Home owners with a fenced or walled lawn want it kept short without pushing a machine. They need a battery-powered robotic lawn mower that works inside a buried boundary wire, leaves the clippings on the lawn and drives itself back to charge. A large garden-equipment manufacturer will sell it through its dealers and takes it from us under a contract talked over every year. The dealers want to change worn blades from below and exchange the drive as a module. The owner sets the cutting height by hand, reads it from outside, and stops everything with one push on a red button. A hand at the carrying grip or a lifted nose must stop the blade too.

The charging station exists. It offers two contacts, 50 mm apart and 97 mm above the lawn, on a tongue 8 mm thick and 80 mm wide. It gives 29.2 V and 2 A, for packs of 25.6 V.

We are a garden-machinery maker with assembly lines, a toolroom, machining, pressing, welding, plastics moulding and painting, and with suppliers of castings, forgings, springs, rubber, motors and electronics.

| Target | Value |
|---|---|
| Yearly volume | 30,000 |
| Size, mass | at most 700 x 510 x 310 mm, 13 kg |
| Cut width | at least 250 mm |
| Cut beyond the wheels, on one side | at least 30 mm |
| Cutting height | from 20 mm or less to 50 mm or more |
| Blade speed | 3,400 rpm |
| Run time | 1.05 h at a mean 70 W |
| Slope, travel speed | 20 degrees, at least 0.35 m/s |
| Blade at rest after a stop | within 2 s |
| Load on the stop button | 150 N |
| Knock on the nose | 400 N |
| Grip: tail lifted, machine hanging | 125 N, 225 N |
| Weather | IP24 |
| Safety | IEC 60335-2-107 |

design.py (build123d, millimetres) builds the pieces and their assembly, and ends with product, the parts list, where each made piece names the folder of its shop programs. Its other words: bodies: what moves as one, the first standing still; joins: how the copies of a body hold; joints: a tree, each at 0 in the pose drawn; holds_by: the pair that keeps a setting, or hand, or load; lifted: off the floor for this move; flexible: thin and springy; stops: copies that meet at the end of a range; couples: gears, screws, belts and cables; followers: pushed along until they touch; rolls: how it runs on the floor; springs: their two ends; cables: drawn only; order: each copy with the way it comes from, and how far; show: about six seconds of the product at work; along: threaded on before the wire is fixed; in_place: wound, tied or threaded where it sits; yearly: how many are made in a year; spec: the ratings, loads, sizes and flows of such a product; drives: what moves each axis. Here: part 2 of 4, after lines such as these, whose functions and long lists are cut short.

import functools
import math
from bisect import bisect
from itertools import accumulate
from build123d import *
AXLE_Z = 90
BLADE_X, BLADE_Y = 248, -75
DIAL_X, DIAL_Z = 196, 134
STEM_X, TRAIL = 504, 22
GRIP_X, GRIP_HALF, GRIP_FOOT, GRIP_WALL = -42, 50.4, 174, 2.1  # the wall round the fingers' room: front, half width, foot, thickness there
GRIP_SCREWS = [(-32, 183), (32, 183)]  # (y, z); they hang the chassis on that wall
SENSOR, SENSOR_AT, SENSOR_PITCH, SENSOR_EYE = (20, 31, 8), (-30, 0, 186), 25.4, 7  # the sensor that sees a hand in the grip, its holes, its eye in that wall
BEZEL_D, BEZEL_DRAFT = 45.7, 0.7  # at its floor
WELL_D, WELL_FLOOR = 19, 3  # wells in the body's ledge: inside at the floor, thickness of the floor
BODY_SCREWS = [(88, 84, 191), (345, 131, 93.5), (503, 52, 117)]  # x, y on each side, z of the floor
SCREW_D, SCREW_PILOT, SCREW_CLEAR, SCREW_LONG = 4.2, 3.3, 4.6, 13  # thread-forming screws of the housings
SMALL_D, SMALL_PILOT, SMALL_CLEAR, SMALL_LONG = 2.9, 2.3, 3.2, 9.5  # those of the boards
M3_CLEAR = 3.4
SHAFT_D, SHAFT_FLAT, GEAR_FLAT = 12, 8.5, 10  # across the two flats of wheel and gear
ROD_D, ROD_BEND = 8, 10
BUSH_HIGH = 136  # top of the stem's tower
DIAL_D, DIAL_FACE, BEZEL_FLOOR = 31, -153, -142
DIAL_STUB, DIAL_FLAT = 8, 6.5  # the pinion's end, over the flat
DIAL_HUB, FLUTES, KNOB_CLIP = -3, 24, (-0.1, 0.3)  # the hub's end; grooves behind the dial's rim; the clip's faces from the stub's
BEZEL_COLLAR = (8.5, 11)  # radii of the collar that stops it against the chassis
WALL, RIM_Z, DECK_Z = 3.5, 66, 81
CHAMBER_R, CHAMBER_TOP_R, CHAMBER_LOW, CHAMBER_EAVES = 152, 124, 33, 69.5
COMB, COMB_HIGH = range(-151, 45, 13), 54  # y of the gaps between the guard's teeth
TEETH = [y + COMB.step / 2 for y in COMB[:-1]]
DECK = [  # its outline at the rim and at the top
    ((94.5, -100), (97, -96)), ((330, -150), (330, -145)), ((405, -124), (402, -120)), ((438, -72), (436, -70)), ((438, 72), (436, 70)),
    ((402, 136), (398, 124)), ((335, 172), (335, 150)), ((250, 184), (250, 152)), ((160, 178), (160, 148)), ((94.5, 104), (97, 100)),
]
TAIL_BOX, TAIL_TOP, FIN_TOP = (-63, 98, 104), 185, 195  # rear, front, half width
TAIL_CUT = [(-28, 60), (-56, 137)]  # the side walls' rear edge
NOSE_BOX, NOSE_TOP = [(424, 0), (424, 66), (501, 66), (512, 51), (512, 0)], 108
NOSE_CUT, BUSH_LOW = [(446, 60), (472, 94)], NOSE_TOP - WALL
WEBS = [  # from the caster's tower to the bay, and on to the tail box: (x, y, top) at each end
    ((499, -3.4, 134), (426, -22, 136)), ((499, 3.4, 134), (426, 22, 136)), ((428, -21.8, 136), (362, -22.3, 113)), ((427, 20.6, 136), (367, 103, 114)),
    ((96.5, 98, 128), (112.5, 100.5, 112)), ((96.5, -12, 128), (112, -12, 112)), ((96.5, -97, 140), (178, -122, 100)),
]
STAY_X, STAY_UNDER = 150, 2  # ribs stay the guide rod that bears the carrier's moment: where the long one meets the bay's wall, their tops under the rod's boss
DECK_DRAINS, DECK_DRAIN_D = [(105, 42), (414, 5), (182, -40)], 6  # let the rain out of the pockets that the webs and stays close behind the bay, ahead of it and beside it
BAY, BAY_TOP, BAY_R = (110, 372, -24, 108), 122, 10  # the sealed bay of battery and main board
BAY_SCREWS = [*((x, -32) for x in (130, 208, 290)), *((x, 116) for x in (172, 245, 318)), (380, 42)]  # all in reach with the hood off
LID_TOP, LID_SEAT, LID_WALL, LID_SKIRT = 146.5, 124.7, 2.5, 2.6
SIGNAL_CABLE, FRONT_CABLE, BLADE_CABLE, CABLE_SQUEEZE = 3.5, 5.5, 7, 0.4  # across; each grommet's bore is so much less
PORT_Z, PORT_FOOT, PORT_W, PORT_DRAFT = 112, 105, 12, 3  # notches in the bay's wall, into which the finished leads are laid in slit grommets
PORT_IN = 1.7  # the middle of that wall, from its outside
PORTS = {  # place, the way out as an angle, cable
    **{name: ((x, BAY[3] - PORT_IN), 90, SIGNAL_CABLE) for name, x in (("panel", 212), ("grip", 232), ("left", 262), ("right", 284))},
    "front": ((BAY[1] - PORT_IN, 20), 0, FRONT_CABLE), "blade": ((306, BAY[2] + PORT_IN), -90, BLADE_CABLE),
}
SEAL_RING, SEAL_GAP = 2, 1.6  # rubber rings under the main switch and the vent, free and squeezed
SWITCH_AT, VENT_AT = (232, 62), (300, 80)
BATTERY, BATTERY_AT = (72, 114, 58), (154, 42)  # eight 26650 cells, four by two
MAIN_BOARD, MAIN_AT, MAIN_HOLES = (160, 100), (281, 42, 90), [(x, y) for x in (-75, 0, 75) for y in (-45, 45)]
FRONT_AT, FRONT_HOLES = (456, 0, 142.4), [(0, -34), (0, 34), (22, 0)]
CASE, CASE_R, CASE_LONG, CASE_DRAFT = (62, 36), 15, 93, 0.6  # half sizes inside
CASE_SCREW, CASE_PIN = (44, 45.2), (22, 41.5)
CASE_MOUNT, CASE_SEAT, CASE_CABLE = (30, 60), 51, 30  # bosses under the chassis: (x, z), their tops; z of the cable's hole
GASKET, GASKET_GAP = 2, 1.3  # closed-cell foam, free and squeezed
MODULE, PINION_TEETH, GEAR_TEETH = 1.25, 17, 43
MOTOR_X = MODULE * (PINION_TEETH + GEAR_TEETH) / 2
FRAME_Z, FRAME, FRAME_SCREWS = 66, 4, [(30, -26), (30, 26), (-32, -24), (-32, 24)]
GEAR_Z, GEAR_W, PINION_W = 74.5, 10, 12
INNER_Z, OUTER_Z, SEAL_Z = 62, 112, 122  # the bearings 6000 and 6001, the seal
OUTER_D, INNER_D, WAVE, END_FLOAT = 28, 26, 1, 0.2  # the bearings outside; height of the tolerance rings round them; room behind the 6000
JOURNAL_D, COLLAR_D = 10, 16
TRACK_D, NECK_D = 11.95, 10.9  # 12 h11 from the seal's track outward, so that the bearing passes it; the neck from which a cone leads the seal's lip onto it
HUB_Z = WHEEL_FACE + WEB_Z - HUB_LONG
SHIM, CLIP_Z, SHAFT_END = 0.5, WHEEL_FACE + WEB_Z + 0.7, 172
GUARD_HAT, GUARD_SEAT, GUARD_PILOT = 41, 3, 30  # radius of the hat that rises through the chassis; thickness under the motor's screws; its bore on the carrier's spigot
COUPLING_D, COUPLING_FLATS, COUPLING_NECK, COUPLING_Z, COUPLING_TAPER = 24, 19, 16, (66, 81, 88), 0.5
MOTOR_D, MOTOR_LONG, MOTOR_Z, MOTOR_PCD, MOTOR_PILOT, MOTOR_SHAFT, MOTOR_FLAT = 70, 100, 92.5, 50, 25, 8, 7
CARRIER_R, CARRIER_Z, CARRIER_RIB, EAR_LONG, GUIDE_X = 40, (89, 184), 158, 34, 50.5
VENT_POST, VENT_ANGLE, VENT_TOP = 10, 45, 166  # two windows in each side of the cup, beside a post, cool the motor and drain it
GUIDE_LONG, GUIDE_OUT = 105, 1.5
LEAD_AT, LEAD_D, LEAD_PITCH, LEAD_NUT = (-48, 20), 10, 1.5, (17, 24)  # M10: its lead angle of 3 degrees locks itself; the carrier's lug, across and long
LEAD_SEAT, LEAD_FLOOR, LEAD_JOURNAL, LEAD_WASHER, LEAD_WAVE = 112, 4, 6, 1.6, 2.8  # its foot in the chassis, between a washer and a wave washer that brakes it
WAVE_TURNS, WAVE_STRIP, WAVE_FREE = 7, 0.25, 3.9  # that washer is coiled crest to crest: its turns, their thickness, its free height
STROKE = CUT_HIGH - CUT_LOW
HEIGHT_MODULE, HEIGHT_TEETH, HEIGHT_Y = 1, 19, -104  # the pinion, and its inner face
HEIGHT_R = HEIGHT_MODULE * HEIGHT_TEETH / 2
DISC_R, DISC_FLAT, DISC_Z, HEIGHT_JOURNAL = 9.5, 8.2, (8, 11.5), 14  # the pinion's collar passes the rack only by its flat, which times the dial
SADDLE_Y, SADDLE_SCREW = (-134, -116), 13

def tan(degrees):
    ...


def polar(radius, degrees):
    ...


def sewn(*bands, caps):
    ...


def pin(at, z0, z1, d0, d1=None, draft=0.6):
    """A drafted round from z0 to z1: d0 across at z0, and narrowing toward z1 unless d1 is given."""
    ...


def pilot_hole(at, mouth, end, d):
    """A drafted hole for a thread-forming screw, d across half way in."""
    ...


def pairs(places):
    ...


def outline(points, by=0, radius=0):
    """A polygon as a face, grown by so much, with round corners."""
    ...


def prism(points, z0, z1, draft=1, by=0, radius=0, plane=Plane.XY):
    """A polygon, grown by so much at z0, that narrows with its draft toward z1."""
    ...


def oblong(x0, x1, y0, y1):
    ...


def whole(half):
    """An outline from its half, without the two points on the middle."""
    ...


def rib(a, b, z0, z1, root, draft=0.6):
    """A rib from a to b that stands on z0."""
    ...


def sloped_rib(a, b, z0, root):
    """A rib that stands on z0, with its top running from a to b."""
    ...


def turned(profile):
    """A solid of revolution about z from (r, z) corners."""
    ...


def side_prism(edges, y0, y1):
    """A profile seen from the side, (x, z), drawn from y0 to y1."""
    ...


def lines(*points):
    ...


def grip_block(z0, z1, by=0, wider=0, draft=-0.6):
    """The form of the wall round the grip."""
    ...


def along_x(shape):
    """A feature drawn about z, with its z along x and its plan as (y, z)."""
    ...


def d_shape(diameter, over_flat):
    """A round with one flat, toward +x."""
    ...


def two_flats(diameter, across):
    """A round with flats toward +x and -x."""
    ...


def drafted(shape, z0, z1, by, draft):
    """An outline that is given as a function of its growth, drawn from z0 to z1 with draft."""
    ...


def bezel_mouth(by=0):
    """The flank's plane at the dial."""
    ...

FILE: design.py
def make_bezel():
    R, (bore, collar), back = BEZEL_D / 2, BEZEL_COLLAR, BEZEL_FLOOR - SADDLE_Y[0] + 0.7
    with BuildPart() as bezel:
        add(turned([(bore, 0), (R - 3, 0), (R - 2.2, 0.8), (R - 1.8, 30), (R + 0.05 + 30 * tan(BEZEL_DRAFT), 30), (R + 0.05 - 1.4 * tan(BEZEL_DRAFT), -1.4), (R - 0.5, -2), (collar, -2), (collar - 0.1, back), (bore - 0.1, back)]))
        split(bisect_by=bezel_mouth(1), keep=Keep.BOTTOM)
        with BuildSketch():
            with Locations((R - 5.2, 0)):
                Rectangle(3, 1)  # the index
        extrude(amount=-0.4, mode=Mode.SUBTRACT)
    return bezel.part


def dial_stub(by):
    """The pinion's end, at the bezel's floor."""
    return d_shape(DIAL_STUB + 2 * by, DIAL_FLAT + 2 * by)


def make_dial():
    high, R = BEZEL_FLOOR - DIAL_FACE, DIAL_D / 2
    with BuildPart() as dial:
        add(turned([(0, high), (R - 0.9, high), (R, high - 0.9), (R - 0.2, 0.6), (R - 2.3, 0.6), (R - 2.5, high - 2.2), (6.5, high - 2.2), (6.3, DIAL_HUB), (0, DIAL_HUB)]))
        add([pin(polar(R + 0.3, 360 * k / FLUTES), 0, high - 2, 2.6) for k in range(FLUTES)], mode=Mode.SUBTRACT)
        add(drafted(dial_stub, DIAL_HUB, high - 2.2, KNOB_CLIP[1], 0.6), mode=Mode.SUBTRACT)
        with BuildSketch(Plane.XY.offset(high)):  # the scale: a band that thins from the greatest height to the least
            with BuildLine():
                CenterArc((0, 0), 12.5, 90, 265)
                Line(polar(12.5, 355), polar(8.5, 355))
                ThreePointArc(polar(8.5, 355), polar(10.2, 222), polar(11.7, 95))
                Polyline(polar(11.7, 95), polar(8.5, 97), polar(8.5, 90), polar(12.5, 90))
            make_face()
        extrude(amount=-0.4, mode=Mode.SUBTRACT)
    return dial.part


# ---- Bought parts
GM_D = 36  # gearbox diameter
GM_MOTOR = 35.8  # motor diameter
GM_GEAR = 39.5  # gearbox length, longer with each stage
GM_CAN = 57  # motor length behind it
GM_ENC = 14  # encoder's length behind the motor, without its plug; 0 without one
GM_SHAFT = 8  # shaft diameter
GM_FLAT = 7  # shaft thickness at the flat
GM_CUT = 12.5  # length of the flat; the pinion stops on its end, clear of the screws' heads
GM_E = 20  # shaft length from the front face
GM_BOSS = 22  # centring boss diameter
GM_BH = 2.5  # centring boss height
GM_PCD = 28  # bolt circle
GM_N = 4  # tapped holes
GM_MS = 3  # thread of the holes
GM_DEEP = 7  # depth of the holes


def make_gm_gearbox():
    with BuildPart() as box:
        with Locations((0, 0, -GM_GEAR / 2)):
            Cylinder(GM_D / 2, GM_GEAR)
        chamfer(box.edges(), 0.4)
        with BuildSketch(Plane.XY.offset(-GM_DEEP - 1), Plane.XY.offset(2 - GM_GEAR)):
            Circle(GM_D / 2)
            Circle(GM_D / 2 - 0.4, mode=Mode.SUBTRACT)
        extrude(amount=0.5, mode=Mode.SUBTRACT)  # joints of front cover, ring gear and motor flange
        with Locations((0, 0, GM_BH / 2)):
            Cylinder(GM_BOSS / 2, GM_BH)
        with PolarLocations(GM_PCD / 2, GM_N, 45):
            Cylinder(GM_MS / 2, 2 * GM_DEEP, mode=Mode.SUBTRACT)
        Cylinder(GM_SHAFT / 2 + 0.1, 2 * GM_DEEP, mode=Mode.SUBTRACT)
    return box.part


def make_gm_motor():
    end = -GM_GEAR - GM_CAN
    with BuildPart() as motor:
        with Locations((0, 0, end + GM_CAN / 2)):
            Cylinder(GM_MOTOR / 2, GM_CAN)
        fillet(motor.edges().group_by(Axis.Z)[0], GM_MOTOR * 0.03)
        with Locations((0, 0, end + GM_CAN * 0.45)):
            Cylinder(GM_MOTOR / 2 + 0.08, GM_CAN * 0.6)  # flux ring rolled round the can
        if GM_ENC:
            with Locations((0, 0, end - GM_ENC / 2)):
                Cylinder(GM_MOTOR * 0.45, GM_ENC)  # encoder under its cap
            with Locations((0, -GM_MOTOR * 0.2, end - GM_ENC - 2)):
                Box(15, 5, 5)  # six-way plug
            with Locations((0, -GM_MOTOR * 0.2, end - GM_ENC - 3)):
                Box(13, 3.6, 4, mode=Mode.SUBTRACT)
        else:
            with Locations((0, 0, end - 1)):
                Cylinder(GM_MOTOR * 0.16, 2)  # rear bearing
            with Locations((GM_MOTOR * 0.33, 0, end - 2.5), (-GM_MOTOR * 0.33, 0, end - 2.5)):
                Box(0.5, GM_MOTOR * 0.09, 7)  # terminals
    return motor.part


def make_gm_shaft():
    with BuildPart() as shaft:
        with Locations((0, 0, (GM_E - GM_DEEP) / 2)):
            Cylinder(GM_SHAFT / 2, GM_E + GM_DEEP)
        chamfer(shaft.edges().group_by(Axis.Z)[-1], 0.4)
        with Locations((GM_FLAT, 0, GM_E - GM_CUT / 2)):
            Box(GM_SHAFT, GM_SHAFT, GM_CUT, mode=Mode.SUBTRACT)  # the flat
    return shaft.part


def make_grip_sensor():
    """Its lenses look toward -x."""
    with BuildPart() as sensor:
        Box(*SENSOR, align=(Align.CENTER, Align.CENTER, Align.MIN))
        chamfer(sensor.edges().filter_by(Axis.Z), 1)
        with Locations((-SENSOR[0] / 2, 0, SENSOR[2] / 2)):
            Box(0.6, SENSOR_EYE - 1, SENSOR[2] - 3, mode=Mode.SUBTRACT)
        with GridLocations(0, SENSOR_PITCH, 1, 2):
            Cylinder(SMALL_CLEAR / 2, 2 * SENSOR[2], mode=Mode.SUBTRACT)
    return sensor.part


def make_wave_washer():
    """Drawn 0.2 higher than the room that it is squeezed into, where it presses with 20 N. The knob may pull it solid at the lower stop, and it springs back."""
    waves, gap, high = 2.5, 0.03, LEAD_WAVE + 0.2
    pitch = (high + gap) / (WAVE_TURNS + 1)
    crest = pitch - WAVE_STRIP - gap
    rise = lambda a: pitch * a / 360 + crest * (1 - math.cos(math.radians(waves * a))) / 2
    rails = [Wire(Edge.make_spline([(*polar(r, a), lift + rise(a)) for a in range(0, 360 * WAVE_TURNS + 1, 12)]))
             for r, lift in ((3.1, 0), (4.5, 0), (4.5, WAVE_STRIP), (3.1, WAVE_STRIP))]
    with BuildPart() as washer:
        add(sewn(*zip(rails, rails[1:] + rails[:1]), caps=[Face(Wire.make_polygon([rail @ end for rail in rails])) for end in (0, 1)]))
    return washer.part


MICRO_L = 13.3  # case length
MICRO_H = 6.5  # case height
MICRO_T = 5.3  # case thickness
MICRO_BELOW = 1.5  # mounting holes above the case's foot
MICRO_PITCH = 8.3  # between the mounting holes
MICRO_HOLE = 2  # mounting hole
MICRO_PX = -1.5  # plunger from the middle, along x
MICRO_PD = 1.6  # plunger diameter
MICRO_TX = [-5.08, 0, 5.08]  # terminals along x
MICRO_TERM_W = 1.2  # terminal width
MICRO_TERM_L = 3.5  # terminal length
MICRO_TERM_T = 0.5  # terminal thickness
MICRO_EYE = 0  # hole in the terminal, 0 for none
MICRO_FREE, MICRO_STROKE = 7.2, 2.1  # actuator's top at rest, above the holes; its whole travel


def make_micro_case():
    top = MICRO_H - MICRO_BELOW
    with BuildPart() as case:
        with Locations((0, top - MICRO_H / 2, MICRO_T / 2)):
            Box(MICRO_L, MICRO_H, MICRO_T)
        chamfer(case.edges().filter_by(Axis.Z), 0.4)
        with Locations((-MICRO_PITCH / 2, 0, MICRO_T / 2), (MICRO_PITCH / 2, 0, MICRO_T / 2)):
            Cylinder(MICRO_HOLE / 2, MICRO_T, mode=Mode.SUBTRACT)
        with Locations(Location((MICRO_PX, top - 1, MICRO_T / 2), (90, 0, 0))):
            Cylinder(MICRO_PD / 2 + 0.05, 2 * MICRO_STROKE + 0.8, mode=Mode.SUBTRACT)  # the plunger's guide
        with BuildSketch(Plane.XY.offset(MICRO_T - 1.2)):
            with Locations((0, top - MICRO_H / 2)):
                Rectangle(MICRO_L, MICRO_H)
                Rectangle(MICRO_L - 0.4, MICRO_H - 0.4, mode=Mode.SUBTRACT)
        extrude(amount=0.15, mode=Mode.SUBTRACT)  # joint of case and cover
    return case.part


def make_micro_plunger():
    foot = MICRO_H - MICRO_BELOW - 1.2
    with BuildPart() as plunger:
        with Locations(Location((MICRO_PX, (MICRO_FREE + foot) / 2, MICRO_T / 2), (90, 0, 0))):
            Cylinder(MICRO_PD / 2, MICRO_FREE - foot)
        fillet(plunger.edges().group_by(Axis.Y)[-1], MICRO_PD / 5)
    return plunger.part


def make_micro_terminals():
    with BuildPart() as tabs:
        with Locations(*[(x, -MICRO_BELOW - MICRO_TERM_L / 2, MICRO_T / 2) for x in MICRO_TX]):
            Box(MICRO_TERM_T, MICRO_TERM_L, MICRO_TERM_W)
        if MICRO_EYE:
            with Locations(*[Location((x, -MICRO_BELOW - MICRO_TERM_L + 2.2, MICRO_T / 2), (0, 90, 0)) for x in MICRO_TX]):
                Cylinder(MICRO_EYE / 2, 2, mode=Mode.SUBTRACT)
    return tabs.part


AXLE_AXLE = 7.8  # across the teeth, for a plain axle of 8
AXLE_D = 16  # cap diameter
AXLE_H = 6.3  # cap height
AXLE_T = 0.4  # cap sheet
AXLE_SPRING = 0.25  # spring washer's sheet
AXLE_TEETH = 6  # teeth


def axle_dome(r, h):
    """A solid dome: a short straight rim below, a ball's cap above."""
    rise = 0.65 * AXLE_H
    ball = (r * r + rise * rise) / (2 * rise)
    with BuildPart() as dome:
        with Locations((0, 0, h / 2)):
            Cylinder(r, h)
        with Locations((0, 0, h - ball)):
            Sphere(ball, mode=Mode.INTERSECT)
    return dome.part


def make_axle_washer():
    edge, rise = AXLE_D / 2 - AXLE_T, 0.07 * AXLE_D
    with BuildPart() as washer:
        with Locations((0, 0, rise / 2 + AXLE_SPRING)):
            Cone(edge, AXLE_AXLE / 2, rise)  # dished, so that its teeth bite when pulled
        with Locations((0, 0, AXLE_SPRING / 2)):
            Cylinder(edge, AXLE_SPRING)
        with Locations((0, 0, rise / 2)):
            Cone(edge - 0.3, AXLE_AXLE / 2 - 0.3, rise, mode=Mode.SUBTRACT)
        Cylinder(AXLE_AXLE / 2, 4 * rise + 4, mode=Mode.SUBTRACT)
        with PolarLocations(AXLE_AXLE / 2 + AXLE_D * 0.03, AXLE_TEETH):
            Box(AXLE_D * 0.12, AXLE_AXLE * 0.1 + 0.4, 4 * rise + 4, mode=Mode.SUBTRACT)  # slots between the teeth
    return washer.part


def make_axle_cap():
    with BuildPart() as cap:
        add(axle_dome(AXLE_D / 2, AXLE_H))
        add(axle_dome(AXLE_D / 2 - AXLE_T, AXLE_H - AXLE_T), mode=Mode.SUBTRACT)
    return cap.part


GROMMET_HOLE = 12  # hole in the panel
GROMMET_T = 3  # panel thickness
GROMMET_BORE = 7.5  # for a peg
GROMMET_OD = 16  # flange diameter
GROMMET_F = 2  # thickness of the flange and of the lip
GROMMET_LIP = 13.4  # the tapered lip that is pushed through the panel


def make_grommet(across):
    bore, hole, under = across / 2, GROMMET_HOLE / 2, -GROMMET_T
    with BuildPart() as grommet:
        with BuildSketch(Plane.XZ):
            Polygon((bore, under - GROMMET_F), (hole - 0.5, under - GROMMET_F), (GROMMET_LIP / 2, under - 0.4), (GROMMET_LIP / 2, under), (hole, under), (hole, 0), (GROMMET_OD / 2, 0), (GROMMET_OD / 2, GROMMET_F), (bore, GROMMET_F), align=None)
        revolve(axis=Axis.Z)
        fillet(grommet.edges().group_by(Axis.Z)[-1], 0.4 * GROMMET_F)
    return grommet.part


def port_notch(by=0, thick=12, top=BAY_TOP + 1):
    """A notch of the bay's wall, about its lead, which runs along x."""
    half = [(PORT_W / 2 + by + (z - PORT_FOOT) * tan(PORT_DRAFT), z - PORT_Z) for z in (PORT_FOOT - by, top)]
    return prism([*half, *((-y, z) for y, z in half[::-1])], -thick / 2, thick / 2, 0, plane=Plane.YZ)


def make_slit_grommet(lead):
    """It opens to take the lead; the notch wedges it shut, and its flanges and the lid's gasket keep it there; its slit is drawn closed"""
    with BuildPart() as grommet:
        add(port_notch(0.7, 3.2, BAY_TOP))
        with Locations((-2.5, 0, 0), (2.5, 0, 0)):
            add(port_notch(2, 2, BAY_TOP - 3.5))  # flanges on both faces of the wall
        with Locations(Plane.YZ):
            Cylinder((lead - CABLE_SQUEEZE) / 2, 8, mode=Mode.SUBTRACT)
    return grommet.part


BUSH_BORE = 8.06  # E10 as fitted, on a rod of 8 h9
BUSH_SEAT = 10  # housing bore, H7
BUSH_OD = BUSH_SEAT + 0.05  # with the oversize that it is sold with
BUSH_L = 10  # length in all, flange included
BUSH_FLANGE = 15  # flange diameter
BUSH_T = 1  # flange thickness
BUSH_CH = 0.8  # length of the lead-in outside


def make_bush():
    with BuildPart() as bush:
        with Locations((0, 0, BUSH_T - BUSH_L)):
            Cylinder(BUSH_OD / 2, BUSH_L, align=(Align.CENTER, Align.CENTER, Align.MIN))
        chamfer(bush.edges().filter_by(GeomType.CIRCLE).sort_by(Axis.Z)[0], BUSH_CH, BUSH_CH * math.tan(math.radians(30)), reference=bush.faces().filter_by(GeomType.CYLINDER)[0])
        Cylinder(BUSH_FLANGE / 2, BUSH_T, align=(Align.CENTER, Align.CENTER, Align.MIN))
        Cylinder(BUSH_BORE / 2, 3 * BUSH_L, mode=Mode.SUBTRACT)
        rims = bush.edges().filter_by(GeomType.CIRCLE)
        chamfer(rims.group_by(Axis.Z)[-1].sort_by(SortBy.RADIUS)[0], 0.3 * BUSH_T)
        fillet(rims.group_by(Axis.Z)[-1].sort_by(SortBy.RADIUS)[-1], 0.2 * BUSH_T)
    return bush.part


ROCKER_HOLE = 20  # hole in the panel
ROCKER_BEZEL = 25  # bezel's diameter
ROCKER_LIP = 2  # bezel's height above the panel
ROCKER_PANEL = 3.5  # thickness of panel and seal
ROCKER_DEPTH = 14  # body behind the panel's front, without terminals
ROCKER_BALL = 16.6  # rocker's diameter
ROCKER_TIP = 10  # rocker's tilt to either side
ROCKER_TABS = [(0, -3.5), (0, 3.5)]  # terminals' places
ROCKER_TAB = 4.8  # terminals' width
ROCKER_TAB_T = 0.8  # terminals' thickness
ROCKER_TAB_L = 8  # terminals' length


def make_rocker_body():
    r, down = ROCKER_HOLE / 2 - 0.15, (Align.CENTER, Align.CENTER, Align.MAX)
    with BuildPart() as body:
        Cylinder(ROCKER_BEZEL / 2, ROCKER_LIP, align=(Align.CENTER, Align.CENTER, Align.MIN))
        fillet(body.edges().group_by(Axis.Z)[-1], ROCKER_LIP / 2)
        Cylinder(r, ROCKER_DEPTH, align=down)
        with BuildSketch(Plane.XZ):
            for s in (-1, 1):
                with BuildLine():
                    Polyline((s * (r - 1), -ROCKER_PANEL), (s * (r + 0.4), -ROCKER_PANEL), (s * (r + 0.7), -ROCKER_PANEL - 0.6), (s * (r - 0.2), -ROCKER_DEPTH + 1), (s * (r - 1), -ROCKER_DEPTH + 1), close=True)
                make_face()
        extrude(amount=2.5, both=True)  # sprung wings that catch behind the panel
        Sphere(ROCKER_BALL / 2 + 0.2, mode=Mode.SUBTRACT)  # the seat that the rocker tips in
        with Locations(*[(x, y, 0.5 - ROCKER_DEPTH) for x, y in ROCKER_TABS]):
            Box(ROCKER_TAB, ROCKER_TAB_T, ROCKER_TAB_L + 0.5, align=down)
        with Locations(*[Location((x, y, 3 - ROCKER_DEPTH - ROCKER_TAB_L), (90, 0, 0)) for x, y in ROCKER_TABS]):
            Cylinder(ROCKER_TAB / 6, 2, mode=Mode.SUBTRACT)
    return body.part


def make_rocker_rocker():
    r, up = ROCKER_BALL / 2, ROCKER_LIP - 0.2
    with BuildPart() as rocker:
        with Locations(Location((0, 0, 0), (ROCKER_TIP, 0, 0))):
            Sphere(r)  # a ball cut to a rocker, so that it tips in its seat without a gap
            with Locations((0, 0, -r / 2)):
                Box(2 * r, 2 * r, r, align=(Align.CENTER, Align.CENTER, Align.MAX), mode=Mode.SUBTRACT)
            for side, align in ((1, Align.MIN), (-1, Align.MAX)):
                with Locations(Location((0, 0, up), (side * ROCKER_TIP, 0, 0))):
                    Box(3 * r, 3 * r, 2 * r, align=(Align.CENTER, align, Align.MIN), mode=Mode.SUBTRACT)
            with Locations(Location((0, 0, up), (ROCKER_TIP, 0, 0))):
                with Locations((0, r / 2, 0)):
                    Box(r / 12, r / 3, 0.4, mode=Mode.SUBTRACT)  # I
            with Locations(Location((0, 0, up), (-ROCKER_TIP, 0, 0))):
                with Locations((0, -r / 2, 0)):
                    Torus(r / 6, r / 24, mode=Mode.SUBTRACT)  # O
    return rocker.part


SEAL_D = 12  # shaft diameter
SEAL_OD = 22  # outer diameter, of the housing's bore
SEAL_W = 7  # width
SEAL_DUST = 0  # dust lips: 0 for type A, 1 for type AS


def make_seal():
    r, h, w = SEAL_D / 2, (SEAL_OD - SEAL_D) / 2, SEAL_W  # h is the room between shaft and housing
    ring = [(0.93, 0), (1, 0.1), (1, 0.9), (0.93, 1), (0.76, 1), (0.72, 0.95), (0.72, 0.28)]
    # the lip touches the shaft at 0.72 of the width: steep (45 deg) on the oil side, shallow (25 deg) on the air side
    lip = [(0.3, 0.28), (0.25, 0.42), (0.3, 0.56), (0.3, 0.76), (0.36, 0.8), (0.36, 0.88), (0.3, 0.95), (0.23, 0.95), (0, 0.72), (0.205, 0.28), (0.22, 0)]
    with BuildPart() as seal:
        with BuildSketch(Plane.XZ):
            with BuildLine():
                Polyline(*[(r + a * h, b * w) for a, b in ring], *[(r + a * w, b * w) for a, b in lip], close=True)
            make_face()
            with Locations((r + 0.34 * w, 0.66 * w)):
                Circle(0.07 * w)  # the garter spring, in its groove, a little to the air side of the edge
            if SEAL_DUST:
                with BuildLine():
                    Polyline(*[(r + a * w, b * w) for a, b in [(0.25, 0.02), (0.25, 0.2), (0, 0.1), (0, 0.04)]], close=True)
                make_face()
        revolve(axis=Axis.Z)
    return seal.part


CLIP_T = 1  # ring thickness
CLIP_LUG = 3.3  # height of the lugs, across the ring
CLIP_B = 1.8  # ring's width opposite the gap
CLIP_HOLE = 1.7  # plier holes
CLIP_WIDE = 3.4  # width of a lug, along the ring
CLIP_GROOVE = 11.5  # groove diameter
CLIP_GAP = 3.3  # gap between the lugs, fitted


def make_clip_ring():
    inner = CLIP_GROOVE / 2  # it sits on the groove's floor
    across = CLIP_GAP / 2 + CLIP_WIDE / 2  # from the middle to a plier hole
    with BuildPart() as ring:
        with BuildSketch() as flat:
            with Locations((0, 0.2 * CLIP_B)):
                Circle(inner + 0.8 * CLIP_B)  # off centre: the ring thins towards its lugs
            with Locations((-across, -0.6 * inner), (across, -0.6 * inner)):
                Rectangle(CLIP_WIDE, inner + CLIP_LUG, align=(Align.CENTER, Align.MAX))
            Circle(inner + CLIP_LUG, mode=Mode.INTERSECT)
            Circle(inner, mode=Mode.SUBTRACT)
            Rectangle(CLIP_GAP, inner + 2 * CLIP_LUG, align=(Align.CENTER, Align.MAX), mode=Mode.SUBTRACT)
            fillet(flat.vertices(), 0.15 * CLIP_B)
            down = math.sqrt((inner + CLIP_LUG - CLIP_HOLE) ** 2 - across**2)
            with Locations((-across, -down), (across, -down)):
                Circle(CLIP_HOLE / 2, mode=Mode.SUBTRACT)  # for the pliers
        extrude(amount=CLIP_T)
    return ring.part


SPIN_D = 2.5  # nominal diameter: that of the drilled hole
SPIN_L = 12  # length
SPIN_WALL = 0.5  # wall thickness
SPIN_CHAMFER = 0.5  # length of the tapered ends
SPIN_SLOT = 0.3  # slot width, fitted


def make_spring_pin():
    with BuildPart() as pin:
        with Locations((0, 0, -SPIN_L / 2)):
            Cylinder(SPIN_D / 2, SPIN_L)
            chamfer(pin.edges().filter_by(GeomType.CIRCLE), SPIN_CHAMFER, 0.5 * SPIN_WALL)
            Cylinder(SPIN_D / 2 - SPIN_WALL, SPIN_L, mode=Mode.SUBTRACT)
        with Locations((0, -SPIN_D / 2, -SPIN_L / 2)):
            Box(SPIN_SLOT, SPIN_D, SPIN_L, mode=Mode.SUBTRACT)
    return pin.part


def make_pan_screw(d, long, head, high, point=0.0):
    """A pan-head screw with a cross recess; a thread-forming one has a point."""
    with BuildPart() as screw:
        tip = [(0.1 * d, -long), (d / 2, point - long)] if point else [(0.38 * d, -long), (d / 2, 0.12 * d - long)]
        add(turned([(0, -long), *tip, (d / 2, 0), (head / 2, 0), (head / 2, 0.5 * high), (0.42 * head, 0.82 * high), (0.3 * head, high), (0, high)]))
        with Locations((0, 0, high)):
            Box(0.55 * head, 0.12 * head, high, mode=Mode.SUBTRACT)
            Box(0.12 * head, 0.55 * head, high, mode=Mode.SUBTRACT)
    return screw.part


def make_ring(bore, outside, high):
    """A washer, shim, ring magnet or bearing ring."""
    with BuildPart() as part:
        with BuildSketch():
            Circle(outside / 2)
            Circle(bore / 2, mode=Mode.SUBTRACT)
        extrude(amount=high)
    return part.part


def make_tolerance_ring(bearing):
    """A corrugated strip of spring steel that takes up the scatter of a moulded seat."""
    waves, strip = 24, 0.3
    crests = lambda inner, outer: [polar(r, 360 / waves * (k + share)) for k in range(waves) for r, share in ((outer, 0), (outer, 0.25), (inner, 0.5), (inner, 0.75))]
    with BuildPart() as ring:
        with BuildSketch():
            Polygon(*crests(bearing / 2 + strip, bearing / 2 + WAVE), align=None)
            Polygon(*crests(bearing / 2, bearing / 2 + WAVE - strip), align=None, mode=Mode.SUBTRACT)
        extrude(amount=8)
    return ring.part


def make_knob_clip():
    """A barbed spring sleeve in the dial's hub, drawn closer than the stub that it grips."""
    with BuildPart() as clip:
        with BuildSketch():
            add(dial_stub(KNOB_CLIP[1]))
            add(dial_stub(KNOB_CLIP[0]), mode=Mode.SUBTRACT)
        extrude(amount=8)
    return clip.part


def make_nut():
    with BuildPart() as nut:
        with BuildSketch():
            RegularPolygon(2.75, 6, major_radius=False)
        extrude(amount=2.4)
        add(pin((0, 0), 2.4, 4, 5.2, 4.4))  # the nylon insert
        Cylinder(1.5, 10, mode=Mode.SUBTRACT)
    return nut.part


def make_set_screw():
    with BuildPart() as screw:
        add(turned([(0, -6), (1.9, -6), (2.5, -5.4), (2.5, 0), (0, 0)]))
        with BuildSketch():
            RegularPolygon(1.25, 6, major_radius=False)
        extrude(amount=-2.3, mode=Mode.SUBTRACT)
    return screw.part


def make_ring_terminal():
    with BuildPart() as terminal:
        with BuildSketch():
            Circle(3)
            with Locations((6, 0)):
                Rectangle(10, 3.2)
            Circle(1.6, mode=Mode.SUBTRACT)
        extrude(amount=0.6)
        with Locations((8.5, 0, 0.3)):
            Box(5, 3.2, 2.4, align=(Align.CENTER, Align.CENTER, Align.MIN))  # the crimp
    return terminal.part


def make_vent():
    with BuildPart() as vent:
        add(turned([(0, 5), (7.5, 5), (8.5, 4), (8.5, SEAL_GAP), (6, SEAL_GAP), (6, -3), (6.4, -3), (6.4, -3.6), (5.5, -6), (4.8, -6), (4.8, 1), (0, 1)]))
        with Locations((0, 0, -6)):
            Box(14, 1.5, 10, mode=Mode.SUBTRACT)  # slits between its catches
            Box(1.5, 14, 10, mode=Mode.SUBTRACT)
    return vent.part


def make_battery():
    with BuildPart() as pack:
        Box(*BATTERY, align=(Align.CENTER, Align.CENTER, Align.MIN))
        fillet(pack.edges().filter_by(Axis.X), 10)  # shrunk over the outer cells
    return pack.part

def make_blade_motor():
    """Its face lies on z = 0 and its shaft points down."""
    R = MOTOR_D / 2
    with BuildPart() as motor:
        add(turned([(4.2, -2.5), (MOTOR_PILOT / 2, -2.5), (MOTOR_PILOT / 2, 0), (R - 1, 0), (R, 1), (R, 11), (R - 0.5, 11.5), (R, 12), (R, MOTOR_LONG - 17), (R - 0.5, MOTOR_LONG - 16.5), (R, MOTOR_LONG - 16),
                    (R, MOTOR_LONG - 2), (R - 2, MOTOR_LONG), (14, MOTOR_LONG), (13, MOTOR_LONG + 4), (0, MOTOR_LONG + 4), (0, MOTOR_LONG - 4), (4.2, MOTOR_LONG - 4), (4.2, 75), (21, 75), (21, 18), (4.2, 18)]))
        with Locations((0, 23, MOTOR_LONG)):
            Cylinder(5, 8)  # the lead's grommet
        with PolarLocations(MOTOR_PCD / 2, 4, 45):
            Cylinder(2.5, 20, mode=Mode.SUBTRACT)
    return motor.part


def make_blade_rotor():
    end = COUPLING_Z[0] - 2.5 - MOTOR_Z
    with BuildPart() as rotor:
        add(turned([(0, end), (3.5, end), (4, end + 0.5), (4, 19), (20.5, 19), (20.5, 74), (4, 74), (4, MOTOR_LONG - 5), (0, MOTOR_LONG - 5)]))
        with Locations((MOTOR_FLAT, 0, SET_SCREW_Z - MOTOR_Z)):
            Box(MOTOR_SHAFT, MOTOR_SHAFT, 12, mode=Mode.SUBTRACT)
    return rotor.part


# ---- Chassis
BLADE_AT = (BLADE_X, BLADE_Y)
GUIDES = [(BLADE_X + s * GUIDE_X, BLADE_Y) for s in (-1, 1)]
GUIDE_SEAT = CARRIER_Z[1] - EAR_LONG - STROKE  # top of the rods' bosses: the carrier's lower stop
GUIDE_FOOT = CARRIER_Z[1] + GUIDE_OUT - GUIDE_LONG
GUIDE_BORE = ROD_D - 0.05  # a press fit
LEAD = (BLADE_X + LEAD_AT[0], BLADE_Y + LEAD_AT[1])
PORT_PLACES = {name: Pos(*at, PORT_Z) * Rot(0, 0, way) for name, (at, way, _) in PORTS.items()}
SENSOR_SCREWS = pairs([(SENSOR_AT[0], SENSOR_PITCH / 2)])
SADDLE = oblong(DIAL_X - SADDLE_SCREW - 7, DIAL_X + SADDLE_SCREW + 7, *SADDLE_Y)
SADDLE_SCREWS = [(DIAL_X + s * SADDLE_SCREW, sum(SADDLE_Y) / 2) for s in (-1, 1)]
DRIVE_MOUNTS, DRIVE_SEAT = [(s * CASE_MOUNT[0], t * CASE_MOUNT[1]) for s in (-1, 1) for t in (-1, 1)], AXLE_Z + CASE_SEAT
MAIN_SCREWS = [(MAIN_AT[0] + x, MAIN_AT[1] + y) for x, y in MAIN_HOLES]
FRONT_SCREWS = [(FRONT_AT[0] + x, FRONT_AT[1] + y) for x, y in FRONT_HOLES]
POSTS = [  # place, the face that it stands on, its top, pilot hole
    *((p, deck, p[2] - WELL_FLOOR, SCREW_PILOT) for row, deck in zip(BODY_SCREWS, (TAIL_TOP, DECK_Z, NOSE_TOP)) for p in pairs([row])),
    *((p, DECK_Z, LID_SEAT, SCREW_PILOT) for p in BAY_SCREWS),
    *((p, NOSE_TOP, FRONT_AT[2], SMALL_PILOT) for p in FRONT_SCREWS),
    *((p, DECK_Z, MAIN_AT[2], SMALL_PILOT) for p in MAIN_SCREWS),
    *((p, TAIL_TOP, SENSOR_AT[2], SMALL_PILOT) for p in SENSOR_SCREWS),
]
PILOT_DEEP = {SCREW_PILOT: 11.5, SMALL_PILOT: 9.5}


def rising(points, z_top, z_foot, draft, by, radius):
    """A drafted block that has this outline, grown by so much, at its top."""
    return prism(points, z_top, z_foot, -draft, by, radius)


def on_dial_axis(diameter, y0, y1):
    """A round about the dial's axis, so wide at the pinion's collar, that narrows outward as the pinion's journal does."""
    start = HEIGHT_Y - DISC_Z[1]
    return Pos(DIAL_X, start, DIAL_Z) * Rot(90, 0, 0) * pin((0, 0), start - y1, start - y0, diameter - 2 * (start - y1) * tan(0.6))


def chassis_block(wall):
    """Chamber roof, deck, tail box, nose box and the pinion's pedestal as one form, or the room under them."""
    foot = RIM_Z - bool(wall)
    roof = Pos(*BLADE_AT) * turned([(0, foot), (CHAMBER_R - wall * 1.2, foot), (CHAMBER_R - wall * 1.2 - 0.1, CHAMBER_EAVES - wall * 0.5), (CHAMBER_TOP_R - wall * 0.3, DECK_Z - wall), (0, DECK_Z - wall)])
    rim, top = zip(*DECK)
    deck = Solid.make_loft([Pos(0, 0, z) * outline(p, -wall * k).outer_wire() for p, z, k in ((rim, foot, 1.35), (top, DECK_Z - wall, 0.8))], ruled=True)
    tail = rising(oblong(*TAIL_BOX[:2], -TAIL_BOX[2], TAIL_BOX[2]), TAIL_TOP - wall, foot, 1, -wall, 10)
    nose = rising(whole(NOSE_BOX), NOSE_TOP - wall, foot, 1.5, -wall, 7)
    pedestal = rising(SADDLE, DIAL_Z - wall, DECK_Z - 6, 0.6, -wall * 0.8, 4)
    return roof.fuse(deck, tail, nose, pedestal).clean()


def bay_outline(by):
    return outline(oblong(*BAY), by, BAY_R)


def grip_bosses():
    return [along_x(pin(p, GRIP_X - 1, GRIP_X + 15, 8.6, 8.6)) for p in GRIP_SCREWS]


def grip_pilots():
    return [along_x(pilot_hole(p, GRIP_X - 3, GRIP_X + PILOT_DEEP[SCREW_PILOT] + 0.3, SCREW_PILOT)) for p in GRIP_SCREWS]


@functools.cache
def chassis_outside():
    """The form, with all that stands on it and all that is sunk into it from above."""
    x0, x1, y0, y1 = BAY
    bx, by = BATTERY_AT
    fence = prism(oblong(*BAY), DECK_Z - 1, BAY_TOP, 0.5, radius=BAY_R).cut(prism(oblong(*BAY), DECK_Z - 2, BAY_TOP + 1, -0.5, by=-2 * PORT_IN, radius=BAY_R))
    fence = fence.cut(*(place * port_notch() for place in PORT_PLACES.values()))
    front = bx + BATTERY[0] / 2 + 0.3
    pocket = [rib((front + 1.2, y0 + 1.5), (front + 1.2, y1 - 1.5), DECK_Z - 1, DECK_Z + 22, 2.4)]
    pocket += [rib((x0 + 1.5, by + s * 35), (bx - BATTERY[0] / 2 - 0.3, by + s * 35), DECK_Z - 1, DECK_Z + 30, 2.4) for s in (-1, 1)]
    pocket += [rib((bx + s * 20, wall), (bx + s * 20, by + t * (BATTERY[1] / 2 + 0.3)), DECK_Z - 1, DECK_Z + 30, 2.4) for s in (-1, 1) for t, wall in ((-1, y0 + 1.5), (1, y1 - 1.5))]
    ties = [rib((x, y), (min(x, x1 - 1.5), min(max(y, y0 + 1.5), y1 - 1.5)), DECK_Z - 1, BAY_TOP - 6, 2.4) for x, y in BAY_SCREWS]
    fins = [rib((-42, s * (TAIL_BOX[2] - 1.8)), (56, s * (TAIL_BOX[2] - 1.8)), TAIL_TOP - 1, FIN_TOP, 2.6) for s in (-1, 1)]  # close the wheel houses
    collar = pin(BLADE_AT, DECK_Z - 1, DECK_Z + 15, 2 * GUARD_HAT + 9) & prism(oblong(BLADE_X - 37, BLADE_X + 37, BLADE_Y - 50, BLADE_Y + 50), DECK_Z - 2, DECK_Z + 16)
    webs = [rib(Vector(*BLADE_AT) + polar(GUARD_HAT + 3.5, a), Vector(*BLADE_AT) + polar(100, a), DECK_Z - 1, DECK_Z + 8, 2.2) for a in (-105, -75, -48)]
    posts = [pin(p, top, deck - 1, pilot * 2.55, draft=-0.6) for p, deck, top, pilot in POSTS]
    bosses = [pin(p, GUIDE_SEAT, DECK_Z - 1, 14, draft=-0.6) for p in GUIDES] + [pin(LEAD, LEAD_SEAT + 1, DECK_Z - 1, 17, draft=-0.6), pin((STEM_X, 0), BUSH_HIGH, NOSE_TOP - 1, 15.2, draft=-0.6)]
    braces = [sloped_rib(a, b, RIM_Z + 1, 3.4) for a, b in WEBS]
    braces += [sloped_rib((STEM_X, s * 6.5, BUSH_HIGH - 6), (BODY_SCREWS[2][0], s * (BODY_SCREWS[2][1] - 14), NOSE_TOP + 5), NOSE_TOP - 1, 2.4) for s in (-1, 1)]
    stays = [rib(a, b, DECK_Z - 1, GUIDE_SEAT - STAY_UNDER, 2.6) for a, b in ((GUIDES[0], (STAY_X, y0 + PORT_IN)), (GUIDES[0], LEAD), (LEAD, BAY_SCREWS[1]))]
    form = chassis_block(0).fuse(fence, *pocket, *ties, *fins, collar, *webs, *posts, *bosses, *braces, *stays, *grip_bosses())
    holes = [pilot_hole(p, top + 1, top - PILOT_DEEP[pilot], pilot) for p, _, top, pilot in POSTS] + [pilot_hole(p, DIAL_Z + 1, DIAL_Z - 11.5, SCREW_PILOT) for p in SADDLE_SCREWS]
    holes += [pin(p, GUIDE_SEAT + 1, GUIDE_FOOT, GUIDE_BORE, GUIDE_BORE).fuse(pin(p, GUIDE_SEAT - 0.8, GUIDE_SEAT + 0.1, GUIDE_BORE, ROD_D + 1.3)) for p in GUIDES]
    holes += [pin(BLADE_AT, DECK_Z - 5, DECK_Z + 16, 2 * GUARD_HAT + 2.6, draft=-0.6), pin((STEM_X, 0), BUSH_LOW - 2, BUSH_HIGH + 1, BUSH_SEAT, BUSH_SEAT)]
    holes += [pin(p, DRIVE_SEAT + 3, TAIL_TOP + 1, 13, draft=-1).fuse(pin(p, DRIVE_SEAT - 1, DRIVE_SEAT + 4, SCREW_CLEAR + 0.6, SCREW_CLEAR + 0.6)) for p in DRIVE_MOUNTS]
    holes += [pin((0, s * CASE_CABLE), TAIL_TOP - 5, TAIL_TOP + 1, 22, draft=-2) for s in (-1, 1)]  # the drive unit's plugs pass them
    holes += [pin(p, DECK_Z - 5, DECK_Z + 1, DECK_DRAIN_D, draft=-1) for p in DECK_DRAINS]
    floor, bore = LEAD_SEAT - LEAD_FLOOR, LEAD_JOURNAL / 2 + 0.15
    holes.append(Pos(*LEAD) * turned([(0, floor - 1), (bore, floor - 1), (bore + 0.05, LEAD_SEAT), (6.15, LEAD_SEAT), (6.3, LEAD_SEAT + 2), (0, LEAD_SEAT + 2)]))
    holes += [grip_block(GRIP_FOOT - 6, TAIL_TOP + 10, wider=1.5), *grip_pilots()]  # room for the fingers in the grip
    return form.cut(*holes, on_dial_axis(HEIGHT_JOURNAL + 0.25, SADDLE_Y[0] - 3, SADDLE_Y[1] + 3)).clean()


def chamber_plan(by):
    """Round behind and on the right, squared off at the front left."""
    with BuildSketch() as plan:
        with Locations(BLADE_AT):
            Circle(CHAMBER_R + by)
            Rectangle(CHAMBER_R + by, CHAMBER_R + by, align=Align.MIN)
        fillet(plan.vertices().sort_by(lambda v: v.X + v.Y)[-1], 30 + by)
    return plan.sketch


@functools.cache
def chamber_wall():
    """It hangs from the roof; at the front its gaps leave the teeth of the guard, each with a rib."""
    wall = drafted(chamber_plan, DECK_Z - 1, CHAMBER_LOW, -0.4, 0.5).cut(drafted(chamber_plan, DECK_Z, CHAMBER_LOW - 1, -4, -0.5))
    fronts = [(BLADE_X + math.sqrt(CHAMBER_R ** 2 - min(y - BLADE_Y, 0) ** 2) - 0.6, y) for y in TEETH]
    ribs = [Solid.make_loft([Pos(x, y, z) * outline(oblong(-2, out, -half, half)).outer_wire() for z, out, half in ((DECK_Z - 1, 6.5, 1.45), (COMB_HIGH, 6, 1.15), (CHAMBER_LOW + 1, 0.9, 0.9))], ruled=True) for x, y in fronts]
    return wall.fuse(*ribs).cut(*(prism([(y - 4.6, CHAMBER_LOW - 1), (y + 4.6, CHAMBER_LOW - 1), (y + 2.8, COMB_HIGH), (y - 2.8, COMB_HIGH)], 345, 408, 0, plane=Plane.YZ) for y in COMB))


@functools.cache
def chassis_hanging():
    """What hangs under the form: the chamber's wall, ribs, bosses and the wells of the drive unit."""
    ribs = [rib((x, BLADE_Y + CHAMBER_R - 1.5 if x >= BLADE_X else BLADE_Y + math.sqrt(CHAMBER_R ** 2 - (x - BLADE_X) ** 2) - 1.5), (x, 190), DECK_Z - 1, RIM_Z + 1, 2.2) for x in (150, 200, 250, 300, 350)]
    ribs += [rib((BLADE_X + CHAMBER_R - 2, y), (NOSE_BOX[0][0] + 1, y), DECK_Z - 1, RIM_Z + 1, 2.2) for y in TEETH[7::3]]
    ribs += [rib((s * CASE_MOUNT[0], t * (CASE_MOUNT[1] + 8)), (s * CASE_MOUNT[0], t * 110), TAIL_TOP - 1, DRIVE_SEAT + 6, 2.6) for s in (-1, 1) for t in (-1, 1)]
    ribs += [rib((s * CASE_MOUNT[0], 8 - CASE_MOUNT[1]), (s * CASE_MOUNT[0], CASE_MOUNT[1] - 8), TAIL_TOP - 1, DRIVE_SEAT + 12, 2.6) for s in (-1, 1)]
    wells = [pin(p, DRIVE_SEAT, TAIL_TOP - 1, 18.6, draft=-1) for p in DRIVE_MOUNTS]
    bosses = [pin(p, deck - 1, top - PILOT_DEEP[pilot] - 2, pilot * 2.55) for p, deck, top, pilot in POSTS if top - PILOT_DEEP[pilot] - 2 < deck - WALL - 0.5]
    saddle = [on_dial_axis(HEIGHT_JOURNAL + 6, SADDLE_Y[0] + 1, SADDLE_Y[1] - 1).split(Plane.XY.offset(DIAL_Z - 1), Keep.BOTTOM), *(pin(p, DIAL_Z - 1, DIAL_Z - 13.5, 8.4) for p in SADDLE_SCREWS)]
    return [chamber_wall(), *ribs, *wells, *bosses, *saddle, *grip_bosses(), grip_block(GRIP_FOOT - 6 - WALL, TAIL_TOP, WALL - 0.3, 1.5)]


@functools.cache
def chassis_cores():
    """The hollows under the tall posts and under the lead screw's foot."""
    posts = [pin(p, top - PILOT_DEEP[pilot] + 0.5, RIM_Z + 5, pilot + 1, draft=-0.6) for p, deck, top, pilot in POSTS if top - deck > 20]
    return [*posts, pin(LEAD, LEAD_SEAT - LEAD_FLOOR, RIM_Z + 5, 11, draft=-0.6)]


@functools.cache
def chassis_room():
    return chassis_block(WALL).cut(*chassis_hanging()).fuse(*chassis_cores())


@functools.cache
def chassis_hem():
    """What is cut from the rim: the open tail, the notches of the axle, and the room in which the caster swings."""
    (a, low), (b, high) = TAIL_CUT
    tail = side_prism(lines((a, low), (b, high), (-130, high), (-130, low), (a, low)), -130, 130)
    axle = side_prism([Edge.make_three_point_arc((20, AXLE_Z + 1), (0, AXLE_Z + 20), (-20, AXLE_Z + 1)), *lines((-20, AXLE_Z + 1), (-22, low), (22, low), (20, AXLE_Z + 1))], -130, 130)
    (a, low), (b, high) = NOSE_CUT
    nose = side_prism(lines((a, low), (b, high), (580, high), (580, low), (a, low)), -130, 130).fuse(prism(oblong(STEM_X - 10, STEM_X + 20, -11, 11), high - 1, BUSH_LOW, 4))
    return [tool & prism(oblong(-140, 590, -122, 122), low - 1, 200, 3) for tool in (tail, axle, nose)]


def make_chassis():
    with BuildPart() as chassis:
        add(chassis_outside())
        add(chassis_room(), mode=Mode.SUBTRACT)
        add(chassis_hem(), mode=Mode.SUBTRACT)
        add(chamber_wall().split(Plane.XY.offset(RIM_Z), Keep.BOTTOM))
    return chassis.part


# ---- Lid of the bay, its gasket, and the pad that holds the battery down
def make_bay_lid():
    hem, flange, box = BAY_TOP - 3, LID_SEAT + LID_WALL, oblong(*BAY)
    with BuildPart() as lid:
        add(prism(box, LID_SEAT, flange, 2, by=LID_SKIRT, radius=BAY_R))
        add(prism(box, LID_SEAT, LID_TOP, 2, by=-2.8, radius=BAY_R))
        fillet(lid.edges().group_by(Axis.Z)[-1], 3.5)
        add([pin(p, LID_SEAT, flange, 13, draft=2) for p in BAY_SCREWS])
        add(prism(box, LID_SEAT, hem, 1, by=LID_SKIRT, radius=BAY_R))
        add(prism(box, LID_SEAT, hem - 1, -1, by=0.4, radius=BAY_R).cut(prism(box, LID_SEAT + 1, hem - 2, 1, by=-3.7, radius=BAY_R)), mode=Mode.SUBTRACT)  # the gasket's groove
        add(prism(box, hem - 1, LID_TOP - 3, 1, by=-5.6, radius=BAY_R), mode=Mode.SUBTRACT)
        add([rib((x, BAY[2] + 5), (x, BAY[3] - 5), LID_TOP - 2, LID_TOP - 10, 1.8) for x in (194, 256, 326)])
        add(pin(SWITCH_AT, LID_TOP - 3.1, LID_TOP + SEAL_GAP - ROCKER_PANEL, 28, 27), mode=Mode.SUBTRACT)
        with Locations(Plane.XY.offset(LID_TOP)):
            with Locations(*BAY_SCREWS):
                Hole(SCREW_CLEAR / 2, LID_TOP - LID_SEAT)
            with Locations(VENT_AT):
                Hole(GROMMET_HOLE / 2, 3)
            with Locations(SWITCH_AT):
                Hole(10.05, 3)
    return lid.part


BAY_GASKET = (0.3, -3.6, 4)  # its outer and inner edge from the bay's outside, thickness


def make_bay_gasket():
    with BuildPart() as gasket:
        with BuildSketch():
            add(bay_outline(BAY_GASKET[0]))
            add(bay_outline(BAY_GASKET[1]), mode=Mode.SUBTRACT)
        extrude(amount=BAY_GASKET[2])
    return gasket.part


PAD, PAD_R = (56, 90, 6), 6


def make_battery_pad():
    with BuildPart() as pad:
        with BuildSketch():
            RectangleRounded(*PAD[:2], PAD_R)
        extrude(amount=PAD[2])
    return pad.part


# ---- Gears
def pinion_bore(by=0):
    """A slip fit, set with retaining compound."""
    return d_shape(GM_SHAFT + 0.08 + 2 * by, GM_FLAT + 0.08 + 2 * by)


def gear_bore(by=0):
    return two_flats(SHAFT_D + 0.1 + 2 * by, GEAR_FLAT + 0.1 + 2 * by)


def gear_shape(module, teeth, backlash):
    """Involute teeth, 20 degrees, the first of them along +x."""
    pitch = module * teeth / 2
    base, tip, root = pitch * math.cos(math.radians(20)), pitch + module, pitch - 1.25 * module
    involute = lambda r: math.degrees(math.sqrt(max(r * r / base / base - 1, 0)) - math.acos(min(base / r, 1)))
    half = lambda r: math.degrees((math.pi * module / 2 - backlash) / 2 / pitch) + involute(pitch) - involute(r)
    low, edges = max(base, root), []
    for k in range(teeth):
        a, b = 360 * k / teeth, 360 * (k + 1) / teeth
        up, down = ([polar(r, a + s * half(r)) for r in (low, (low + tip) / 2, tip)] for s in (-1, 1))
        edges += [Edge.make_three_point_arc(*up), Edge.make_line(up[-1], down[-1]), Edge.make_three_point_arc(*down[::-1])]
        edges += lines(down[0], *((polar(root, a + half(low)), polar(root, b - half(low))) if root < low else ()), polar(low, b - half(low)))
    return Face(Wire(edges))


def spur(teeth, width, bore):
    with BuildPart() as gear:
        with BuildSketch():
            add(gear_shape(MODULE, teeth, 0.1))
            add(bore(), mode=Mode.SUBTRACT)
        extrude(amount=width)
        for z, way in ((0, 1), (width, -1)):  # lead-ins
            add(drafted(bore, z, z + 0.35 * way, 0.55, 45), mode=Mode.SUBTRACT)
    return gear.part


def make_drive_pinion():
    return spur(PINION_TEETH, PINION_W, pinion_bore)


def make_drive_gear():
    return spur(GEAR_TEETH, GEAR_W, gear_bore)


# ---- Drive unit
CASE_PLAN = oblong(-CASE[0], CASE[0], -CASE[1], CASE[1])
CASE_EARS = [(s * CASE_SCREW[0], t * CASE_SCREW[1]) for s in (-1, 1) for t in (-1, 1)]
CASE_FLANGE, CASE_EAR = 3.5, 12
FRAME_PLAN = oblong(-40, 58, -32.5, 32.5)
MOTOR_SCREWS = [tuple(Vector(MOTOR_X, 0) + polar(GM_PCD / 2, a))[:2] for a in (45, 135, 225, 315)]


def upright(shape):
    """A feature drawn about z, with its z along a case half's y and its plan as (z, x)."""
    return Plane.ZX * shape


def make_drive_case():
    """Half of the drive unit's housing; the other half is the same, turned about the upright."""
    joint, end, top, seat = GASKET_GAP / 2, CASE_LONG + 3, CASE[1] + 3, OUTER_D / 2 + WAVE - 0.05
    with BuildPart() as case:
        add(prism(CASE_PLAN, joint, end, CASE_DRAFT, by=3, radius=CASE_R))
        fillet(case.edges().group_by(Axis.Z)[-1], 4)
        add(prism(CASE_PLAN, joint, CASE_FLANGE, 2, by=8.5, radius=CASE_R))
        add([pin(p, 0, CASE_FLANGE if p[0] > 0 else CASE_EAR, 8.8) for p in CASE_EARS])
        add([rib((x, y), (x, math.copysign(CASE[1] + 1, y)), 1, CASE_EAR - 0.5, 2.2) for x, y in CASE_EARS[:2]])
        add(turned([(0, end - 1), (seat + 4.2, end - 1), (seat + 3.2, SEAL_Z), (14.2, SEAL_Z + 1.5), (14, SEAL_Z + 7.3), (0, SEAL_Z + 7.3)]))
        add([upright(pin((CASE_MOUNT[1], s * CASE_MOUNT[0]), CASE_SEAT, top - 2, 9, draft=-1)) for s in (-1, 1)])
        add(prism(CASE_PLAN, -1, CASE_LONG, CASE_DRAFT, radius=CASE_R), mode=Mode.SUBTRACT)
        add([pin(p, FRAME_Z + FRAME, CASE_LONG + 1, 8.4, draft=-0.6) for p in FRAME_SCREWS])
        add([rib((x, y), (x, math.copysign(CASE[1], y)), CASE_LONG + 1, FRAME_Z + FRAME + 3, 2.2) for x, y in FRAME_SCREWS])
        add([pilot_hole(p, FRAME_Z, CASE_LONG - 0.5, SCREW_PILOT - 0.1) for p in FRAME_SCREWS], mode=Mode.SUBTRACT)
        add(turned([(0, CASE_LONG - 1), (seat + 1.3, CASE_LONG - 1), (seat + 0.6, OUTER_Z - 1), (seat, OUTER_Z), (seat, OUTER_Z + 8), (9.6, OUTER_Z + 8), (9.6, SEAL_Z), (10.97, SEAL_Z), (10.97, SEAL_Z + 6.7), (11.5, SEAL_Z + 7.3), (0, SEAL_Z + 7.3)]), mode=Mode.SUBTRACT)  # seats of the bearing 6001 and the seal 12 x 22 x 7
        add([pilot_hole(p, -1, CASE_EAR + 1, SCREW_CLEAR if p[0] > 0 else SCREW_PILOT) for p in CASE_EARS], mode=Mode.SUBTRACT)
        for s in (-1, 1):  # a pin on one side meets the hole on the other
            add(pin((CASE_PIN[0], s * CASE_PIN[1]), 1, -2.4, 2.6, 2.4))
            add(pin((-CASE_PIN[0], s * CASE_PIN[1]), 0, 2.8, 2.7, 2.6), mode=Mode.SUBTRACT)
        add([upright(pilot_hole((CASE_MOUNT[1], s * CASE_MOUNT[0]), CASE_SEAT + 1, top - 0.5, SCREW_PILOT)) for s in (-1, 1)], mode=Mode.SUBTRACT)
        add(upright(pin((CASE_CABLE, 0), top + 1, top - 5, GROMMET_HOLE, GROMMET_HOLE)), mode=Mode.SUBTRACT)
    return case.part


def gasket_outline():
    """(x, y, corner radius) all round; two tabs take the pins of the case."""
    quarter = [(CASE[0] + 3.3, CASE[1] + 3.3, CASE_R + 3.3), (CASE_PIN[0] + 12, CASE[1] + 3.3, 2), (CASE_PIN[0] + 5, CASE_PIN[1] + 4.6, 3)]
    half = quarter + [(-x, y, r) for x, y, r in quarter[::-1]]
    return half + [(-x, -y, r) for x, y, r in half]


GASKET_HOLES, GASKET_HOLE = pairs([CASE_PIN, (-CASE_PIN[0], CASE_PIN[1])]), 3


def make_drive_gasket():
    with BuildPart() as gasket:
        with BuildSketch():
            add(rounded_face(gasket_outline()))
            add(outline(CASE_PLAN, 0, CASE_R), mode=Mode.SUBTRACT)
            with Locations(*GASKET_HOLES):
                Circle(GASKET_HOLE / 2, mode=Mode.SUBTRACT)
        extrude(amount=GASKET)
    return gasket.part


def make_gear_frame():
    top, seat, shoulder = FRAME_Z + FRAME, INNER_D / 2 + WAVE - 0.05, INNER_Z - END_FLOAT
    with BuildPart() as frame:
        add(prism(FRAME_PLAN, top, FRAME_Z, 2, radius=13))
        add(pin((0, 0), FRAME_Z + 1, shoulder - 2.5, 2 * seat + 6.4, draft=1))
        add([pin(p, top - 1, top + 2, 12, draft=2) for p in FRAME_SCREWS[::3]])  # two collars set it on the case's bosses
        add([pin(p, top, top + 2, 8.55, 8.9) for p in FRAME_SCREWS[::3]], mode=Mode.SUBTRACT)
        add(turned([(0, top), (seat + 0.5, top), (seat, top - 0.6), (seat, shoulder), (9.5, shoulder), (9.5, shoulder - 3), (0, shoulder - 3)]), mode=Mode.SUBTRACT)  # seat of the bearing 6000
        with Locations(Plane.XY.offset(top)):
            with Locations((MOTOR_X, 0)):
                Hole(GM_BOSS / 2 + 0.05, FRAME)
            with Locations(*MOTOR_SCREWS):
                Hole(M3_CLEAR / 2, FRAME)
            with Locations(*FRAME_SCREWS):
                Hole(SCREW_CLEAR / 2, FRAME)
    return frame.part


SHAFT_GROOVES, SHAFT_SLOT = (GEAR_Z - 1.15, CLIP_Z - 0.05), 1.1  # DIN 471, 11.5 x 1.1
SHAFT_CENTRE = 3.2  # centre hole of 60 degrees
SHAFT_FLATS = ((GEAR_FLAT, INNER_Z + 8, GEAR_Z + GEAR_W), (SHAFT_FLAT, HUB_Z, SHAFT_END))  # across the flats, from, to
SHAFT_STEPS = [  # (diameter, z), from the inner end
    (JOURNAL_D - 1, INNER_Z), (JOURNAL_D, INNER_Z + 0.5), (JOURNAL_D, INNER_Z + 8), (SHAFT_D, INNER_Z + 8), (SHAFT_D, GEAR_Z + GEAR_W), (COLLAR_D, GEAR_Z + GEAR_W),
    (COLLAR_D, OUTER_Z), (SHAFT_D, OUTER_Z), (SHAFT_D, OUTER_Z + 8.5), (TRACK_D, OUTER_Z + 8.5), (TRACK_D, HUB_Z - 2.5), (NECK_D, HUB_Z - 1), (NECK_D, HUB_Z), (TRACK_D, HUB_Z + 2),
    (TRACK_D, SHAFT_END - 1), (TRACK_D - 1.2, SHAFT_END),
]


def make_wheel_shaft():
    with BuildPart() as shaft:
        with BuildSketch(Plane.XZ):
            Polygon((0, INNER_Z), *((d / 2, z) for d, z in SHAFT_STEPS), (SHAFT_CENTRE / 2, SHAFT_END), (0, SHAFT_END - SHAFT_CENTRE / 2 / tan(30)), align=None)
            with Locations(*((CLIP_GROOVE / 2, z) for z in SHAFT_GROOVES)):
                Rectangle(1, SHAFT_SLOT, align=Align.MIN, mode=Mode.SUBTRACT)
        revolve(axis=Axis.Z)
        for across, z0, z1 in SHAFT_FLATS:
            with Locations((0, 0, z0)), PolarLocations(across / 2, 2):
                Box(5, 20, z1 - z0, align=(Align.MIN, Align.CENTER, Align.MIN), mode=Mode.SUBTRACT)
    return shaft.part


# ---- Cutting unit
RACK_X = DIAL_X - HEIGHT_R - BLADE_X  # its pitch line, from the blade's axis
RACK_Y = (HEIGHT_Y - DISC_Z[0] + 0.7 - BLADE_Y, HEIGHT_Y + 0.5 - BLADE_Y)
RACK_LOW, RACK_BACK = DIAL_Z - 6.5, RACK_X - 1.25 * HEIGHT_MODULE - 3.2
RACK_SIDE = Plane((0, RACK_Y[1], CARRIER_Z[1]), z_dir=(0, 1, -tan(0.7)))
EAR_BORES = {-GUIDE_X: ROD_D + 0.2, GUIDE_X: ROD_D + 0.5}  # the second rod only keeps the carrier from turning
EAR_MOUTH, M5_CLEAR = 10.2, 5.5


def rack_shape(by):
    """The rack from the side, (x, z); a gap faces the pinion's tooth at the greatest height."""
    step, root, tip = math.pi * HEIGHT_MODULE, RACK_X - 1.25 * HEIGHT_MODULE, RACK_X + HEIGHT_MODULE
    half = lambda x: step / 4 - 0.08 - (x - RACK_X) * tan(20)
    teeth = [(x, DIAL_Z + (k + 0.5) * step + s * half(x)) for k in range(-2, 16) for x, s in ((root, -1), (tip, -1), (tip, 1), (root, 1))]
    return [(RACK_BACK + by, RACK_LOW + by), (root, RACK_LOW + by), *teeth, (root, CARRIER_Z[1]), (RACK_BACK + by, CARRIER_Z[1])]


def carrier_vents(side):
    """The windows toward one side; they widen outward."""
    near, far = CARRIER_R - 16, CARRIER_R + 8
    sector = prism([(s * y * tan(VENT_ANGLE), side * y) for s, y in ((-1, near), (1, near), (1, far), (-1, far))], MOTOR_Z - 1, VENT_TOP + 2, 0)
    return [prism(oblong(*sorted((s * VENT_POST / 2, s * far)), MOTOR_Z + 1.5, VENT_TOP), -side * (near - 1), -side * (far + 1), -1, radius=3, plane=Plane.XZ) & sector for s in (-1, 1)]
